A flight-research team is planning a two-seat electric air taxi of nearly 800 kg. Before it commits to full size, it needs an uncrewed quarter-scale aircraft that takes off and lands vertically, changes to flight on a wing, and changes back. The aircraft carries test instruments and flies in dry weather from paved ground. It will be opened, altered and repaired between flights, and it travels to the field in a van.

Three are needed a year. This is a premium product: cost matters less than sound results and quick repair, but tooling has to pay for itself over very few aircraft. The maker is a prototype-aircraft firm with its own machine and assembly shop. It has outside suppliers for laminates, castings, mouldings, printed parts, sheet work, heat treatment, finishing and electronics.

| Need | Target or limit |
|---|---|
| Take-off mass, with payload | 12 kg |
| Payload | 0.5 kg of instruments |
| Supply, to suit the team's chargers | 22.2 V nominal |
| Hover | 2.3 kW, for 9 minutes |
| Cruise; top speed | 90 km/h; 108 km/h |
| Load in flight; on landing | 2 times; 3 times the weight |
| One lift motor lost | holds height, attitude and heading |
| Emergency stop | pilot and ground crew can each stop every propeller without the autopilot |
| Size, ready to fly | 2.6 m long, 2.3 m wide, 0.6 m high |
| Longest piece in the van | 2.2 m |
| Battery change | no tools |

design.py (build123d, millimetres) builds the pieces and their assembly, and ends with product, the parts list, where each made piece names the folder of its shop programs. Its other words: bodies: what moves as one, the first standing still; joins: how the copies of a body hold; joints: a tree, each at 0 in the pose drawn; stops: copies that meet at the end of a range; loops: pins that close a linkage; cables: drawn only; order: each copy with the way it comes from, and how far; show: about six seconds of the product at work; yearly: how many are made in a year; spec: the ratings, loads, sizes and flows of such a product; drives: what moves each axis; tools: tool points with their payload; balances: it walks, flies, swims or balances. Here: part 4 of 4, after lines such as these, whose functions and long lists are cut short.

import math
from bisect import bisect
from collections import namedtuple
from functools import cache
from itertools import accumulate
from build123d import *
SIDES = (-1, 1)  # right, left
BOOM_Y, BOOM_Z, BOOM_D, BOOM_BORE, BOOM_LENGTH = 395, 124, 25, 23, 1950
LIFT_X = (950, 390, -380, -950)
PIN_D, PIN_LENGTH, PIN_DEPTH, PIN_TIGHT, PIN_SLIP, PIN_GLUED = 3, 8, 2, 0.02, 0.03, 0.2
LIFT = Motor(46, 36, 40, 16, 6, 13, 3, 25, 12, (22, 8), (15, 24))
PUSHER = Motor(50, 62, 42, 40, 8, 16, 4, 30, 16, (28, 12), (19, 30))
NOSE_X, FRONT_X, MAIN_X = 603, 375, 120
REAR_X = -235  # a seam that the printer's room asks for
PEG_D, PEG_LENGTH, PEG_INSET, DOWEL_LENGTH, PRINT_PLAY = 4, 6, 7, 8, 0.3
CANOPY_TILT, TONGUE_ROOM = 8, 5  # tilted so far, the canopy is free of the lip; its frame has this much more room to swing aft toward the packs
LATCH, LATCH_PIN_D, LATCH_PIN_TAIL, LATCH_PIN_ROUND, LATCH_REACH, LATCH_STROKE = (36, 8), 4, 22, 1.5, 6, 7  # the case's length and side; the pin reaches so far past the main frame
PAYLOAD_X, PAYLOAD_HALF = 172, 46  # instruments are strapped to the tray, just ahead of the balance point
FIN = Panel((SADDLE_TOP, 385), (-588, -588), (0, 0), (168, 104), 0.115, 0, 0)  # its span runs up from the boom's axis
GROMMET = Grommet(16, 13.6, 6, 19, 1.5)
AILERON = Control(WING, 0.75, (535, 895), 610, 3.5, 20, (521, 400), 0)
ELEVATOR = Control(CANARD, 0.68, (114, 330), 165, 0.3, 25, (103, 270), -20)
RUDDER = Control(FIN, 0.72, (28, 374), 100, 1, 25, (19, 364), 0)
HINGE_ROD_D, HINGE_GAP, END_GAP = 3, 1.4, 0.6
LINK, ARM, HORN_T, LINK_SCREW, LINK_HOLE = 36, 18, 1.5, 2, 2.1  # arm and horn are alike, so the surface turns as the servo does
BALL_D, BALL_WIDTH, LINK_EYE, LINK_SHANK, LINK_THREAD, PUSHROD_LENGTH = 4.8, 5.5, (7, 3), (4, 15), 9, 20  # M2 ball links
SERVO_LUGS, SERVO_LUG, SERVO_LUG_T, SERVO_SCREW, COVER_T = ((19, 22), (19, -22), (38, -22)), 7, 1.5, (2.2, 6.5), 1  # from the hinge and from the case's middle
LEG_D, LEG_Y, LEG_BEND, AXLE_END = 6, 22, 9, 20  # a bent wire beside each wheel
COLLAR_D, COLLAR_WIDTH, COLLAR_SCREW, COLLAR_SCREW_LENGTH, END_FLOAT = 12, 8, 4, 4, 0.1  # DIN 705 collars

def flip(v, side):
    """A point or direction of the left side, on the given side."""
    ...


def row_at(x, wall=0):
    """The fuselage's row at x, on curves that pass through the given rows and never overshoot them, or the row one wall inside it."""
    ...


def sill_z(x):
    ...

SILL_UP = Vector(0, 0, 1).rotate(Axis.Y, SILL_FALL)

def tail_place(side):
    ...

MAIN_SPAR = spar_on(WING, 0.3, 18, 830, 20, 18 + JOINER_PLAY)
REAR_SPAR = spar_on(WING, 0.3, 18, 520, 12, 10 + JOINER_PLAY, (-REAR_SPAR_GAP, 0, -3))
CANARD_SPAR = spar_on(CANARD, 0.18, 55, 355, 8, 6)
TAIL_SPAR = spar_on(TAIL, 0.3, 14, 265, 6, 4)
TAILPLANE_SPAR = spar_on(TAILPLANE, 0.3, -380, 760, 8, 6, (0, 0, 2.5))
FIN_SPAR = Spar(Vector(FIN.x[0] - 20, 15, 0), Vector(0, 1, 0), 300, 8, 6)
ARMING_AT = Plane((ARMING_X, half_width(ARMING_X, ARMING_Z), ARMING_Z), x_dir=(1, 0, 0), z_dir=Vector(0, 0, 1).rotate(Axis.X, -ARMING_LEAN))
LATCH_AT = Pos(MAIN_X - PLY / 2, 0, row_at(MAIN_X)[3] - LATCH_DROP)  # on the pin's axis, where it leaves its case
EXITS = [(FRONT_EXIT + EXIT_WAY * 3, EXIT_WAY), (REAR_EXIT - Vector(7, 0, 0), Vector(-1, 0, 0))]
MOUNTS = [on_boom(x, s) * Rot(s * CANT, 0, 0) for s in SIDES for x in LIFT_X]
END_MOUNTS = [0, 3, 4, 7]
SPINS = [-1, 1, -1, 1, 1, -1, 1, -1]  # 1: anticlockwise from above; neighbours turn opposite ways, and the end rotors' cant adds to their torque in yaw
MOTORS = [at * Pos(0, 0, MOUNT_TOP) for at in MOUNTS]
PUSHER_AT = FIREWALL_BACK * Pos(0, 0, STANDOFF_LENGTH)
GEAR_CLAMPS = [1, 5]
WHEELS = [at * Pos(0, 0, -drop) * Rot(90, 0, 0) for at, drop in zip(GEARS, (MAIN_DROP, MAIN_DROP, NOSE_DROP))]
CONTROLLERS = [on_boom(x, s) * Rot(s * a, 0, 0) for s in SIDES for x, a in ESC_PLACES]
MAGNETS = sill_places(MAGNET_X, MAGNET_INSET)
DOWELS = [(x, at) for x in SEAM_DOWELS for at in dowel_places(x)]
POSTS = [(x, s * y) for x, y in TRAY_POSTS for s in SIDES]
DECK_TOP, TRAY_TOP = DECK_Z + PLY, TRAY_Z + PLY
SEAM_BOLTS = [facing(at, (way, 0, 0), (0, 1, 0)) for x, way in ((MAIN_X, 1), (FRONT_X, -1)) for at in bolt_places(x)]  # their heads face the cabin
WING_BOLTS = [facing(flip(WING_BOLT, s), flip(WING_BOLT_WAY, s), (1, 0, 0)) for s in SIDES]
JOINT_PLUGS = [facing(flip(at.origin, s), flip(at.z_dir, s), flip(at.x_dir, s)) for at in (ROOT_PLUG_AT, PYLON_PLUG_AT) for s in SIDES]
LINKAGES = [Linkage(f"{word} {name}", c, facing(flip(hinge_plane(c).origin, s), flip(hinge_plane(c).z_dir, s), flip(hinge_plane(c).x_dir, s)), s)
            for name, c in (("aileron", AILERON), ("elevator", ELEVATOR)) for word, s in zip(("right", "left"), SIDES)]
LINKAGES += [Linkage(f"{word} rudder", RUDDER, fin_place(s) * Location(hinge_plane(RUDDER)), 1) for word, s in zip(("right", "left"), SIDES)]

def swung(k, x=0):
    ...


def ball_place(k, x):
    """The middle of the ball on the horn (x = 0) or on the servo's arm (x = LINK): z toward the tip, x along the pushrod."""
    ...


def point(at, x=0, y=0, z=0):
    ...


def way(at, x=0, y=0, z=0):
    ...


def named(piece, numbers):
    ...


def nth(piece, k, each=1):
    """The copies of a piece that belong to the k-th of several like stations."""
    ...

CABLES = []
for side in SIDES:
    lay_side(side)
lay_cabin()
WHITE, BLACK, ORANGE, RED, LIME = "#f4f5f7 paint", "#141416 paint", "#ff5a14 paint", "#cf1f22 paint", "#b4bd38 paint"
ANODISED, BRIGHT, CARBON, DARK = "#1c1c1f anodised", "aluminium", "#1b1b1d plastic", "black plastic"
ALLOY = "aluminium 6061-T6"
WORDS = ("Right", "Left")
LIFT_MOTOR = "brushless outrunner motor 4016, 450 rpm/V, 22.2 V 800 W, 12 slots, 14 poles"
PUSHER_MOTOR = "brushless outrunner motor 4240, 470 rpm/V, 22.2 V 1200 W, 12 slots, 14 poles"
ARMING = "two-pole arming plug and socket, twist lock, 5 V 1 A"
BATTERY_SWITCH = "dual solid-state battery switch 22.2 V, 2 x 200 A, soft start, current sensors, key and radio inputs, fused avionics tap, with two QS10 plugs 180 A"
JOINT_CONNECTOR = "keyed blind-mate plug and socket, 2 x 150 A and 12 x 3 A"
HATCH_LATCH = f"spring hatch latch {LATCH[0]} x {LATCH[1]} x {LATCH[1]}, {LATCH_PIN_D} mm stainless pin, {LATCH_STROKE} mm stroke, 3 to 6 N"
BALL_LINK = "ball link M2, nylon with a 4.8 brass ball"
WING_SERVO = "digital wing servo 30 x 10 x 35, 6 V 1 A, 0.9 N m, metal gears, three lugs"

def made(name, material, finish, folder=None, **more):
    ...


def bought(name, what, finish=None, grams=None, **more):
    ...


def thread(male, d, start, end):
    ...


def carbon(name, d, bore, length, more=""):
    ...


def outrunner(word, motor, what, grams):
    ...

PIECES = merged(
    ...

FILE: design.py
    *(made(f"{w} {n}", "PA12", finish) for w in WORDS for n, finish in (("wing root", WHITE), ("wing middle", RED), ("wing tip", WHITE), ("aileron", WHITE), ("tailplane", WHITE))),
    *(made(f"{w} winglet", "PA12", finish) | made(f"{w} fin", "PA12", finish, "fin") | made(f"{w} rudder", "PA12", finish, "rudder") for w, finish in zip(WORDS, (ORANGE, WHITE))),
    *(made(f"{w} {n}", "PA12", finish) for w, finish in zip(WORDS, (WHITE, LIME)) for n in ("canard", "elevator")),
    made("Main frame", "plywood", "#9a9ca2 paint"), made("Front frame", "plywood", "#9a9ca2 paint"), made("Rear frame", "plywood", WHITE),
    made("Canopy", "ABS", "#141416 plastic"), made("Canopy frame", "plywood", BLACK), made("Canopy bow", "plywood", BLACK),
    made("Tray", "plywood", "plywood"), made("Pack stop", "plywood", "plywood"), made("Deck", "plywood", "plywood"),
    made("Foam pad", "foam", "dark grey foam"), made("Power board", "FR4", "green"),
    made("Firewall", ALLOY, ANODISED), made("Clamp cap", ALLOY, ANODISED), made("Mount cap", ALLOY, ANODISED), made("Motor mount", ALLOY, ANODISED),
    made("Spacer", "acetal (POM)", DARK), made("Skid", "acetal (POM)", DARK), made("Boom plug", "ABS", DARK), made("Pillar", ALLOY, BRIGHT),
    made("Nose plug", "free-cutting steel 11SMnPb30", BLACK), made("Standoff", ALLOY, ANODISED), made("Main joiner", ALLOY, ANODISED), made("Rear joiner", ALLOY, ANODISED),
    made("Rotor washer", ALLOY, ANODISED), made("Pusher washer", ALLOY, ANODISED), made("Rotor spinner", ALLOY, BRIGHT), made("Pusher spinner", ALLOY, ANODISED),
    made("Horn", "aluminium 5052-H32", BRIGHT), made("Servo cover", "ABS", "white plastic"),
    made("Gear block", ALLOY, ANODISED), made("Wheel hub", ALLOY, BRIGHT), made("Wheel bush", "brass C360", "brass"),
    *(made(f"{n} leg", "alloy steel 42CrMo4", "zinc steel") for n in ("Main", "Nose")),
    *(carbon(f"{w} boom", BOOM_D, BOOM_BORE, BOOM_LENGTH, f", drilled for the {w.lower()} side's six pins") for w in WORDS),
    *(carbon(f"{n} spar", s.d, s.bore, s.length) for n, s in (("Main", MAIN_SPAR), ("Rear", REAR_SPAR), ("Canard", CANARD_SPAR), ("Tail", TAIL_SPAR), ("Tailplane", TAILPLANE_SPAR), ("Fin", FIN_SPAR))),
    *(carbon(f"{n} rod", HINGE_ROD_D, 0, c.rod[1]) for n, c in (("Aileron", AILERON), ("Elevator", ELEVATOR), ("Rudder", RUDDER))),
    outrunner("Lift", LIFT, LIFT_MOTOR, (74, 36, 3, 69)), outrunner("Pusher", PUSHER, PUSHER_MOTOR, (160, 85, 4, 137)),
    bought("Anticlockwise rotor", "carbon propeller 15 x 5, CCW", CARBON, 23, material="carbon fibre"),
    bought("Clockwise rotor", "carbon propeller 15 x 5, CW", CARBON, 23, material="carbon fibre"),
    bought("Pusher propeller", "carbon pusher propeller 13 x 10", CARBON, 30, material="carbon fibre"),
    bought("Servo", WING_SERVO, "#2a2c30 plastic", 25), bought("Servo arm", WING_SERVO, DARK, 2),
    bought("Pushrod", f"stainless threaded rod M2 x {PUSHROD_LENGTH}", "stainless steel", 0.4, material="stainless steel 304", threads=[thread(True, LINK_SCREW, [0, 0, 0], [0, 0, PUSHROD_LENGTH])]),
    bought("Ball link", BALL_LINK, DARK, 0.3, threads=[thread(False, LINK_SCREW, [LINK_SHANK[1], 0, 0], [LINK_SHANK[1] - LINK_THREAD, 0, 0])]), bought("Link ball", BALL_LINK, "brass", 0.4),
    bought("Hinge bush", "brass plain bush 3 x 4.5 x 3", "brass", 0.2, material="brass C360"),
    bought("Lift controller", "brushless speed controller 6S 22.2 V 40 A", DARK, 28), bought("Pusher controller", "brushless speed controller 6S 22.2 V 75 A", DARK, 80),
    bought("Boom junction", "potted harness junction with flying leads: 150 A in, four branches with a 50 A fuse each, five signals", DARK, 24),
    bought("Battery", "lithium polymer pack 6S 22.2 V 10 Ah 25C (250 A) with 200 A fuse, protection board and thermistor, 8 AWG leads", "#27408b plastic", 1400),
    bought("Battery switch", BATTERY_SWITCH, DARK, 130), bought("Pack plug", BATTERY_SWITCH, DARK, 18),
    bought("Joint socket", JOINT_CONNECTOR, DARK, 12), bought("Joint plug", JOINT_CONNECTOR, DARK, 10),
    bought("Servo regulator", "switching regulator 22.2 V to 6 V 15 A", "#27408b plastic", 36),
    bought("Flight controller", "flight controller 5 V 2 W with gyros, accelerometers and barometer, 16 outputs on a 20 A servo rail", DARK, 40),
    bought("Receiver", "radio control receiver 2.4 GHz 5 V", DARK, 16), bought("Telemetry radio", "telemetry radio 915 MHz 5 V", DARK, 22),
    bought("Crew stop", "radio stop 5 V with hand-held transmitter, cuts nine throttle signals, passes two servo leads", DARK, 20),
    bought("Airspeed sensor", "differential pressure sensor 5 V", DARK, 5), bought("Pitot", "pitot-static tube 4 x 70", "stainless steel", 6),
    bought("Satellite receiver", "GNSS receiver 10 Hz 5 V with compass", DARK, 32),
    bought("Arming socket", ARMING, DARK, 5), bought("Arming plug", ARMING, "red plastic", 4),
    bought("Strap", "hook-and-loop battery strap, 20 wide", "red fabric", 8, material="fabric", flexible=True),
    bought("Grommet", f"rubber cable grommet for a {GROMMET.d} hole", "black rubber", 1, material="rubber"),
    *(bought(f"{n} lock washer", f"wedge-locking washer pair M{m.shaft}", "zinc steel", grams, material="steel") for n, m, grams in (("Rotor", LIFT, 0.7), ("Pusher", PUSHER, 1.5))),
    bought("Collar", f"shaft collar DIN 705 A, {LEG_D} x {COLLAR_D} x {COLLAR_WIDTH}", "zinc steel", 5, material="steel", threads=[thread(False, COLLAR_SCREW, [0, -COLLAR_D / 2, 0], [0, -LEG_D / 2 + 1, 0])]),
    bought("Cable tie", "nylon cable tie 3.6 x 150", DARK, 0.5, material="PA6", flexible=True),
    bought("Main tyre", "hollow rubber model tyre 80 x 24", "black rubber", 42, material="rubber"), bought("Nose tyre", "hollow rubber model tyre 70 x 22", "black rubber", 30, material="rubber"),
    *(bought(n, "MAGNET 10x3") for n in ("Sill magnet", "Canopy magnet")),
    bought("Latch case", HATCH_LATCH, BRIGHT, 5), bought("Latch pin", HATCH_LATCH, "stainless steel", 3.5),
    *(bought(f"{n} insert", "INSERT M3x6") for n in ("Firewall", "Tray", "Nose gear")), bought("Pylon insert", "INSERT M4x8"),
    *(bought(f"{n} screw", what) for n, what in (("Firewall", "ISO4762 M3x10"), ("Pusher", "ISO4762 M4x25"), ("Tray", "ISO7380 M3x10"), ("Stack", "ISO4762 M3x20"), ("Deck", "ISO7380 M3x10"),
                                                 ("Wing", "ISO4762 M4x30"), ("Servo", "TAPPING 2.2x6.5"), ("Pylon", "ISO4762 M4x30"), ("Clamp", "ISO4762 M3x40"), ("Mount", "ISO4762 M3x25"),
                                                 ("Motor", "ISO4762 M3x10"), ("Skid", "ISO7380 M4x12"), ("Main gear", "ISO4762 M3x50"), ("Nose gear", "ISO4762 M3x16"),
                                                 ("Leg", "ISO4026 M5x6"), ("Collar", "ISO4026 M4x4"), ("Seam", "ISO4762 M3x30"), ("Link", "ISO4762 M2x10"))),
    *(bought(f"{n} washer", "ISO7089 M3") for n in ("Tray", "Stack", "Deck", "Seam", "Clamp")), bought("Wing washer", "ISO7089 M4"),
    *(bought(f"{n} nut", f"ISO10511 M{size}") for n, size in (("Link", 2), ("Seam", 3), ("Clamp", 3), ("Wing", 4))),
    bought("Dowel", f"ISO2338 {PEG_D}x{DOWEL_LENGTH}"), *(bought(f"{n} pin", f"ISO2338 {PIN_D}x{PIN_LENGTH}") for n in ("Mount", "Saddle")))

# ---------------------------------------------------------------- what moves
ROTORS = [f"{'Anticlockwise' if s > 0 else 'Clockwise'} rotor-{SPINS[:k + 1].count(s)}" for k, s in enumerate(SPINS)]
LIFT_NAMES = [f"{w.lower()} lift {n + 1}" for w in WORDS for n in range(len(LIFT_X))]
WHEEL_NAMES = ("right wheel", "left wheel", "nose wheel")
LEGS, TYRES = ((f"Main {p}-1", f"Main {p}-2", f"Nose {p}-1") for p in ("leg", "tyre"))
FLAPS = [k.name.capitalize() + "-1" for k in LINKAGES]
HINGE_RODS = [f"{n} rod-{k}" for n in ("Aileron", "Elevator", "Rudder") for k in (1, 2)]
BODIES, JOINTS, LOOPS, DRIVES = {"airframe": []}, [], [], []


def hinge(name, copies, at, axis, on="airframe", **more):
    BODIES[name] = copies
    JOINTS.append({"name": name, "type": "hinge", "on": on, "moves": name, "at": at, "axis": axis, **more})


for n, (name, at) in enumerate(zip(LIFT_NAMES, MOTORS), 1):
    hinge(name, [f"Lift bell-{n}", ROTORS[n - 1], f"Rotor washer-{n}", f"Rotor lock washer-{n}", f"Rotor spinner-{n}"], point(at, z=LIFT.length / 2), way(at, z=1))
    DRIVES.append({"joint": name, "by": [f"Lift stator-{n}", f"Lift bell-{n}"], "rated": 0.55, "peak": 0.75, "speed": 46800})
hinge("pusher", ["Pusher bell-1", "Pusher propeller-1", "Pusher washer-1", "Pusher lock washer-1", "Pusher spinner-1"], point(PUSHER_AT, z=PUSHER.length / 2), way(PUSHER_AT, z=1))
DRIVES.append({"joint": "pusher", "by": ["Pusher stator-1", "Pusher bell-1"], "rated": 1.0, "peak": 1.15, "speed": 51000})
for n, k in enumerate(LINKAGES, 1):
    along, travel = way(k.at, y=1), [s * k.control.travel - k.control.pose for s in (-1, 1)]
    on_horn, on_arm = ([f"Link {p}-{2 * n - end}" for p in ("ball", "screw", "nut")] for end in (1, 0))
    hinge(f"{k.name} servo", [f"Servo arm-{n}", *on_arm], point(k.at, LINK), along, range=travel)
    hinge(f"{k.name} pushrod", [f"Pushrod-{n}", *nth("Ball link", n - 1, 2)], point(ball_place(k, LINK)), along, on=f"{k.name} servo")
    hinge(k.name, [FLAPS[n - 1], f"Horn-{n}", *nth("Hinge bush", n - 1, 2), *on_horn], point(k.at), along)
    LOOPS.append({"between": [f"{k.name} pushrod", k.name], "at": point(ball_place(k, 0)), "axis": along})
    DRIVES.append({"joint": f"{k.name} servo", "by": [f"Servo-{n}", f"Servo arm-{n}"], "rated": 0.6, "peak": 0.9, "speed": 400})
for n, (name, at) in enumerate(zip(WHEEL_NAMES, WHEELS), 1):
    hinge(name, [f"Wheel hub-{n}", f"Wheel bush-{n}", TYRES[n - 1]], point(at), [0, 1, 0])
BODIES["canopy latch"] = ["Latch pin-1"]
JOINTS.append({"name": "canopy latch", "type": "slide", "on": "airframe", "moves": "canopy latch", "at": point(LATCH_AT), "axis": [-1, 0, 0], "range": [0, LATCH_STROKE]})
STOPS = [{"joint": "canopy latch", "at": end, "between": ["Latch pin-1", "Latch case-1"]} for end in (0, LATCH_STROKE)]

# ---------------------------------------------------------------- joins and the order of assembly
# Where an insert is listed as "press", it is melted into the nylon with a hot tip
# Where a controller, switch, regulator, radio, sensor, junction, servo cover or foam pad is listed as "glue", it sticks on double-sided foam tape and peels off for a change
# The "glue" of a wheel's bush is retaining compound and that of a grommet silicone; all other glue is epoxy, or cyanoacrylate on the tyres
# The nuts on nylon ears and lugs are drawn up to 0.3 N m; the joints' plugs are bonded while they are mated, so that they meet again
# The order leaves out the cables: each is drawn through its wing, pylon or canard and soldered to its plugs before these go in
JOINS = []
UP, UNDER, AHEAD, BEHIND = Vector(0, 0, 1), Vector(0, 0, -1), Vector(1, 0, 0), Vector(-1, 0, 0)


def join(how, copies, *others):
    JOINS.extend([a, b, how] for a in ([copies] if isinstance(copies, str) else copies) for b in others)


def put(copies, source=None, travel=0):
    return {"put": [copies] if isinstance(copies, str) else copies, **({"from": source, "travel": travel} if travel else {})}


def fit(how, copies, onto, source, travel):
    """A step that also joins what it puts."""
    join(how, copies, *([onto] if isinstance(onto, str) else onto))
    return put(copies, source, travel)


def group(name, steps, source, travel):
    return [{"group": name, "steps": steps}, put("@" + name, source, travel)]


def linkage_steps(n, panels, source):
    """Control surface, hinge rod, servo and pushrod of one linkage."""
    k, (servo, arm, cover, rod_name) = LINKAGES[n], (f"{p}-{n + 1}" for p in ("Servo", "Servo arm", "Servo cover", "Pushrod"))
    below, outward = way(k.at, z=-1), way(k.at, y=k.hand)
    bushes = [fit("glue", name, FLAPS[n], outward * end, 10) for name, end in zip(nth("Hinge bush", n, 2), SIDES)]
    links = [put([link_name, ball_name], way(k.at, x=end), 12) for link_name, ball_name, end in zip(nth("Ball link", n, 2), nth("Link ball", n, 2), SIDES)]
    return [*group(k.name + " with horn", [put(FLAPS[n]), fit("glue", f"Horn-{n + 1}", FLAPS[n], way(swung(k), z=-1), 30), *bushes], way(k.at, x=-1), 90),
            fit("glue", HINGE_RODS[n], panels, -outward, k.control.rod[1] + source), put([servo, arm], below, 30), put(nth("Servo screw", n, len(SERVO_LUGS)), below, 30),
            fit("glue", cover, servo, below, 30), *group(k.name + " pushrod with links", [put(rod_name), *links], outward, 15),
            put(nth("Link screw", n, 2), outward, 15), put(nth("Link nut", n, 2), -outward, 8)]


def motor_copies(word, k):
    return [*nth(f"{word} stator", k), *nth(f"{word} winding", k), *nth(f"{word} bearing", k, 2), *nth(f"{word} bell", k)]


def wheel_steps(k):
    """Block, leg and wheel of one landing gear."""
    out, (hub_name, bush_name) = way(WHEELS[k], z=1), (f"Wheel hub-{k + 1}", f"Wheel bush-{k + 1}")
    wheel = [put(hub_name), fit("glue", bush_name, hub_name, -out, 30), fit("glue", TYRES[k], hub_name, out, 30)]
    inner, outer = ([put(collar, out, 40), put(screw, UNDER, 10)] for collar, screw in zip(nth("Collar", k, 2), nth("Collar screw", k, 2)))
    return [put(f"Gear block-{k + 1}"), put(LEGS[k], UNDER, 15), put(f"Leg screw-{k + 1}", -out, 10), *inner, *group(WHEEL_NAMES[k] + " with tyre", wheel, out, 40), *outer]


def dowel_step(seam, shells, source):
    return fit("glue", named("Dowel", [n for n, (x, _) in enumerate(DOWELS) if x == seam]), shells, source, 15)


def seam_steps(bolts, way_out):
    """The bolts of one seam; washers and nuts come from the fuselage's middle, which they reach along way_out."""
    steps = []
    for k in bolts:
        head, inward = way(SEAM_BOLTS[k], z=1), Vector(0, -SEAM_BOLTS[k].position.Y / 2, 0)
        steps += [put(f"Seam washer-{2 * k + 1}", head, 5), put(f"Seam screw-{k + 1}", head, 32),
                  *({"put": [name], "path": [head * -8, inward, way_out]} for name in (f"Seam washer-{2 * k + 2}", f"Seam nut-{k + 1}"))]
    return steps


def centre_steps():
    shell = "Centre shell-1"
    join("glue", ["Rear joiner-1", "Main joiner-1", "Latch case-1"], shell)
    return [put(shell), *({"put": [f"{n} joiner-1"], "path": [[0, 0, 30], [260, 0, 0]]} for n in ("Rear", "Main")), fit("glue", "Satellite receiver-1", shell, AHEAD, 280),
            *(fit("glue", f"Wing nut-{n}", shell, way(at, z=-1), 15) for n, at in enumerate(WING_BOLTS, 1)), fit("glue", "Arming socket-1", shell, ARMING_AT.z_dir, 25),
            *(fit("glue", f"Joint socket-{n}", shell, way(at, z=1), 35) for n, at in enumerate(JOINT_PLUGS[:2], 1)), put(["Latch case-1", "Latch pin-1"], AHEAD, 45)]


def fuselage_steps():
    cabin = [put("Cabin shell-1"), fit("press", nth("Tray insert", 0, 2), "Cabin shell-1", UP, 200), fit("glue", nth("Sill magnet", 0, 2), "Cabin shell-1", SILL_UP, 15)]
    front = [put("Front shell-1"), fit("press", named("Tray insert", range(2, len(POSTS))), "Front shell-1", UP, 150), fit("glue", nth("Sill magnet", 1, 2), "Front shell-1", SILL_UP, 15),
             fit("press", nth("Nose gear insert", 0, 4), "Front shell-1", UNDER, 15)]
    nose = [put("Nose-1"), fit("glue", "Pitot-1", "Nose-1", BEHIND, 130)]
    pusher = [put("Firewall-1"), put(nth("Pusher screw", 0, 4), AHEAD, 30), put(nth("Standoff", 0, 4), BEHIND, 25), put(motor_copies("Pusher", 0), BEHIND, 20)]
    join("glue", "Nose-1", "Front shell-1")
    steps = [*centre_steps(), fit("glue", "Main frame-1", ["Centre shell-1", "Cabin shell-1"], AHEAD, 15), dowel_step(MAIN_X, "Main frame-1", AHEAD), *group("cabin", cabin, AHEAD, 15),
             *seam_steps(range(4), AHEAD * 300), fit("glue", "Front frame-1", ["Cabin shell-1", "Front shell-1"], AHEAD, 15), dowel_step(FRONT_X, "Front frame-1", AHEAD),
             *group("front", front, AHEAD, 15), *seam_steps(range(4, 6), UP * 220), dowel_step(NOSE_X, "Front shell-1", AHEAD), *group("nose with pitot", nose, AHEAD, 15),
             fit("glue", "Rear frame-1", ["Centre shell-1", "Tail shell-1"], BEHIND, 15), dowel_step(REAR_X, "Rear frame-1", BEHIND),
             put("Tail shell-1", BEHIND, 15), fit("press", nth("Firewall insert", 0, 4), "Tail shell-1", BEHIND, 15),
             *group("pusher drive", pusher, BEHIND, 15), put(nth("Firewall screw", 0, 4), BEHIND, 110)]
    halves = [f"{w} tailplane-1" for w in WORDS]
    for n, (s, half) in enumerate(zip(SIDES, halves), 1):
        out = way(tail_place(s), *TAIL_SPAR.way)
        steps += [fit("glue", f"Tail spar-{n}", ["Tail shell-1", f"Tail panel-{n}", half], out, 70), fit("glue", f"Tail panel-{n}", "Tail shell-1", out, 220), fit("glue", half, f"Tail panel-{n}", out, 30)]
    join("glue", *halves)
    return [*steps, fit("glue", "Tailplane spar-1", halves, (0, 1, 0), TAILPLANE_SPAR.length)]


def cabin_steps():
    """The straps go round the tray before it goes in, and lie open until the packs stand on it."""
    tray = [put("Tray-1"), fit("glue", nth("Pack stop", 0, 2), "Tray-1", UP, 10), put(nth("Spacer", 0, 4), UP, 10), put("Power board-1", UP, 10), put(nth("Pillar", 0, 4), UP, 10),
            put(nth("Stack washer", 0, 4), UNDER, 5), put(nth("Stack screw", 0, 4), UNDER, 25), fit("glue", ["Pusher controller-1", "Servo regulator-1", "Battery switch-1"], "Tray-1", UP, 70),
            {"put": nth("Strap", 0, 2), "in_place": "threaded"}]
    return [*group("tray with power board", tray, UP, 200), put(nth("Tray washer", 0, len(POSTS)), UP, 200), put(nth("Tray screw", 0, len(POSTS)), UP, 200),
            put("Deck-1", UP, 130), put(nth("Deck washer", 0, 4), UP, 130), put(nth("Deck screw", 0, 4), UP, 130),
            fit("glue", ["Foam pad-1", "Receiver-1", "Telemetry radio-1", "Airspeed sensor-1", "Crew stop-1"], "Deck-1", UP, 130), fit("glue", "Flight controller-1", "Foam pad-1", UP, 130)]


def wing_steps(k):
    s, w, n = SIDES[k], WORDS[k], k + 1
    out, (root, middle, tip) = flip(MAIN_SPAR.way, s), (f"{w} wing {p}-1" for p in ("root", "middle", "tip"))
    wing = [put(middle), fit("glue", f"Main spar-{n}", [root, middle, tip], -out, 340), fit("glue", tip, middle, out, 100), *linkage_steps(k, [middle, tip], 10),
            fit("glue", root, middle, -out, 530), fit("glue", f"Rear spar-{n}", [root, middle], -out, 410), fit("glue", f"{w} winglet-1", tip, (0, s, 0), 15),
            fit("glue", f"Joint plug-{n}", root, -out, 30), fit("glue", f"Joint socket-{n + 2}", root, UNDER, 30)]
    slant = way(WING_BOLTS[k], z=1)
    return [*group(f"{w.lower()} wing", wing, out, 140), put(f"Wing washer-{n}", slant, 50), put(f"Wing screw-{n}", slant, 70)]


def canard_steps(k):
    s, w = SIDES[k], WORDS[k]
    out, panel, foot = flip(CANARD_SPAR.way, s), f"{w} canard-1", f"{w} canard saddle-1"
    join("glue", panel, "Front shell-1")
    return [fit("glue", f"Canard spar-{k + 1}", ["Front shell-1", panel, foot], out, 110), *group(f"{w.lower()} canard", [put(panel), *linkage_steps(2 + k, [panel], 10)], out, 320),
            fit("glue", foot, panel, out, 45)]


def fin_steps(k):
    w, n = WORDS[k], k + 1
    post, fin_name = f"{w} fin post-1", f"{w} fin-1"
    join("glue", [fin_name, f"{w} tailplane-1", "Tailplane spar-1"], post)
    upright = [put(post), fit("glue", f"Saddle pin-{2 * n}", post, UNDER, 15), fit("glue", f"Fin spar-{n}", [post, fin_name], UP, 120),
               *group(f"{w.lower()} fin", [put(fin_name), *linkage_steps(4 + k, [fin_name], 10)], UP, 310)]
    return group(f"{w.lower()} fin on its post", upright, (0, SIDES[k], 0), 20)


def pylon_steps(k):
    n, pylon_name = k + 1, f"Pylon-{k + 1}"
    join("glue", f"Boom junction-{n}", pylon_name)
    return [put(pylon_name), {"put": [f"Boom junction-{n}"], "path": [[0, 0, 66], [37, 0, 0], [0, 0, 45]]}, fit("press", nth("Pylon insert", k, 4), pylon_name, UP, 15),
            fit("glue", f"Joint plug-{n + 2}", pylon_name, UP, 20), fit("glue", f"Saddle pin-{2 * n - 1}", pylon_name, UNDER, 15),
            *(fit("glue", name, pylon_name, out_of, 15) for name, (_, out_of) in zip(nth("Grommet", k, 2), EXITS))]


def clamp_steps(n):
    """Cap, screws and nuts of one boom clamp; the main gear goes under its cap."""
    if n in GEAR_CLAMPS:
        k = GEAR_CLAMPS.index(n)
        screws = [*group(f"{WORDS[k].lower()} main gear", wheel_steps(k), UNDER, 15), put(nth("Main gear screw", k, 4), UNDER, 110)]
    else:
        screws = [put(nth("Clamp screw", n - sum(g < n for g in GEAR_CLAMPS), 4), UNDER, 45)]
    nuts = [{"put": nth(f"Clamp {p}", n, 4)[k::2], "path": [UP * 10, [0, 30 * s, 0], UP * FIN.y[1]]} for p in ("washer", "nut") for k, s in enumerate(SIDES)]
    return [put(f"Clamp cap-{n + 1}", UNDER, 25), *screws, *nuts]


def boom_steps(k):
    """A boom with its pylon, drives and harness is one unit, which comes off by twelve screws."""
    w, boom_name = WORDS[k], f"{WORDS[k]} boom-1"
    steps = [put(boom_name), fit("glue", f"Nose plug-{k + 1}", boom_name, AHEAD, 50), fit("glue", f"Boom plug-{k + 1}", boom_name, BEHIND, 20)]
    for m in range(4 * k, 4 * k + 4):
        up, mount_name, cap_name, side = way(MOUNTS[m], z=1), f"Motor mount-{m + 1}", f"Mount cap-{m + 1}", way(CONTROLLERS[m], z=1)
        steps += group(LIFT_NAMES[m] + " on its mount", [put(mount_name), fit("press", f"Mount pin-{m + 1}", mount_name, -up, 25), put(motor_copies("Lift", m), up, 15),
                                                           put(nth("Motor screw", m, 4), -up, 30)], up, 25)
        if m in END_MOUNTS:
            n = END_MOUNTS.index(m) + 1
            steps += group(f"cap with skid {n}", [put(cap_name), put(f"Skid-{n}", -up, 10), put(f"Skid screw-{n}", up, 30)], -up, 25)
        else:
            steps.append(put(cap_name, -up, 25))
        steps += [put(nth("Mount screw", m, 4), -up, 50), put(f"Cradle-{m + 1}", side, 15), fit("glue", f"Lift controller-{m + 1}", f"Cradle-{m + 1}", side, 15),
                  {"put": nth("Cable tie", m, 2), "in_place": "tied"}]
        join("clamp", [mount_name, cap_name], boom_name)
        join("tie", nth("Cable tie", m, 2), boom_name, f"Lift controller-{m + 1}")
    canard, front, rear, fin_clamp = (clamp_steps(n) for n in range(4 * k, 4 * k + 4))
    join("clamp", [f"{w} canard saddle-1", f"Pylon-{k + 1}", f"{w} fin post-1", *nth("Clamp cap", k, 4)], boom_name)
    steps += [*group(f"{w.lower()} pylon", pylon_steps(k), UP, 25), *rear, *front]
    return [*group(f"{w.lower()} boom", steps, UNDER, 130), put(nth("Pylon screw", k, 4), UP, 45), *canard, *fin_clamp]


def last_steps():
    steps = [*group("nose gear", wheel_steps(2), UNDER, 20), put(nth("Nose gear screw", 0, 4), UNDER, 100)]
    for n, at in enumerate(MOTORS, 1):
        steps += [put(copy, way(at, z=1), 30) for copy in (ROTORS[n - 1], f"Rotor washer-{n}", f"Rotor lock washer-{n}", f"Rotor spinner-{n}")]
    steps += [put(f"Pusher {p}-1", BEHIND, 35) for p in ("propeller", "washer", "lock washer", "spinner")]
    canopy = [put("Canopy-1"), fit("glue", "Canopy frame-1", "Canopy-1", -SILL_UP, 15), fit("glue", "Canopy bow-1", "Canopy-1", BEHIND, 15),
              fit("glue", nth("Canopy magnet", 0, len(MAGNETS)), "Canopy frame-1", -SILL_UP, 15)]
    join("tie", nth("Strap", 0, 2), "Tray-1", "Battery-1", "Battery-2")
    for n in range(1, len(MAGNETS) + 1):
        join("magnet", f"Canopy magnet-{n}", f"Sill magnet-{n}")
    # The canopy comes down with its rear raised, and swings shut: its tongue goes under the nose's lip, and the latch's pin springs into its bow.
    pivot = Vector(NOSE_X, 0, sill_z(NOSE_X)) + SILL_UP * (row_at(NOSE_X)[3] - sill_z(NOSE_X))
    shut = {"put": ["@canopy"], "turn": {"at": pivot, "axis": [0, 1, 0], "angle": CANOPY_TILT}, "from": UP, "travel": 160, "aside": {"Latch pin-1": BEHIND * LATCH_STROKE}}
    return [*steps, put(nth("Battery", 0, 2), UP, 160), put(nth("Pack plug", 0, 2), UP, 130), {"group": "canopy", "steps": canopy}, shut, put("Arming plug-1", ARMING_AT.z_dir, 25)]

ORDER = [*fuselage_steps(), *(step for steps in (wing_steps, canard_steps, fin_steps) for k in (0, 1) for step in steps(k)), *cabin_steps(), *boom_steps(0), *boom_steps(1), *last_steps()]


def flight(lift, cruise, roll=0, pitch=0, yaw=0):
    controls = (roll, -roll, pitch, pitch, yaw, yaw)
    return {**{name: spin * lift * 360 for name, spin in zip(LIFT_NAMES, SPINS)}, "pusher": cruise * 360, **{f"{k.name} servo": a - k.control.pose for k, a in zip(LINKAGES, controls)}}


product = {
    "name": "Quarter-scale electric VTOL air taxi demonstrator",
    "yearly": 3,
    "pieces": PIECES,
    "bodies": BODIES,
    "joins": JOINS,
    "joints": JOINTS,
    "stops": STOPS,
    "loops": LOOPS,
    "drives": DRIVES,
    "tools": [{"on": "Tray-1", "at": [PAYLOAD_X, 0, TRAY_TOP], "payload_kg": 0.5}],
    # With its packs and cables it balances at x 109 (114 without the cables, 111 with the payload). The neutral point lies at x 97,
    # which leaves a margin of 5 to 6% of the wing's mean chord of 217; the tailplane's incidence trims the cruise within 3 degrees of elevator.
    "balances": True,
    "cables": CABLES,
    "order": ORDER,
    "show": [{"move": flight(4, 0), "seconds": 1.5, "steady": True}, {"move": flight(8, 3, pitch=15), "seconds": 1.5, "steady": True},
             {"move": flight(10, 6, 20, -20, 25), "seconds": 1, "steady": True}, {"move": flight(11, 9, -20, 20, -25), "seconds": 1, "steady": True},
             {"move": flight(11, 12), "seconds": 1, "steady": True}],
    # The cables weigh about 950 g, which no piece's mass includes
    "spec": {"grams": 12000, "volts": 22.2, "watts": 2300, "run_hours": 0.15},
}
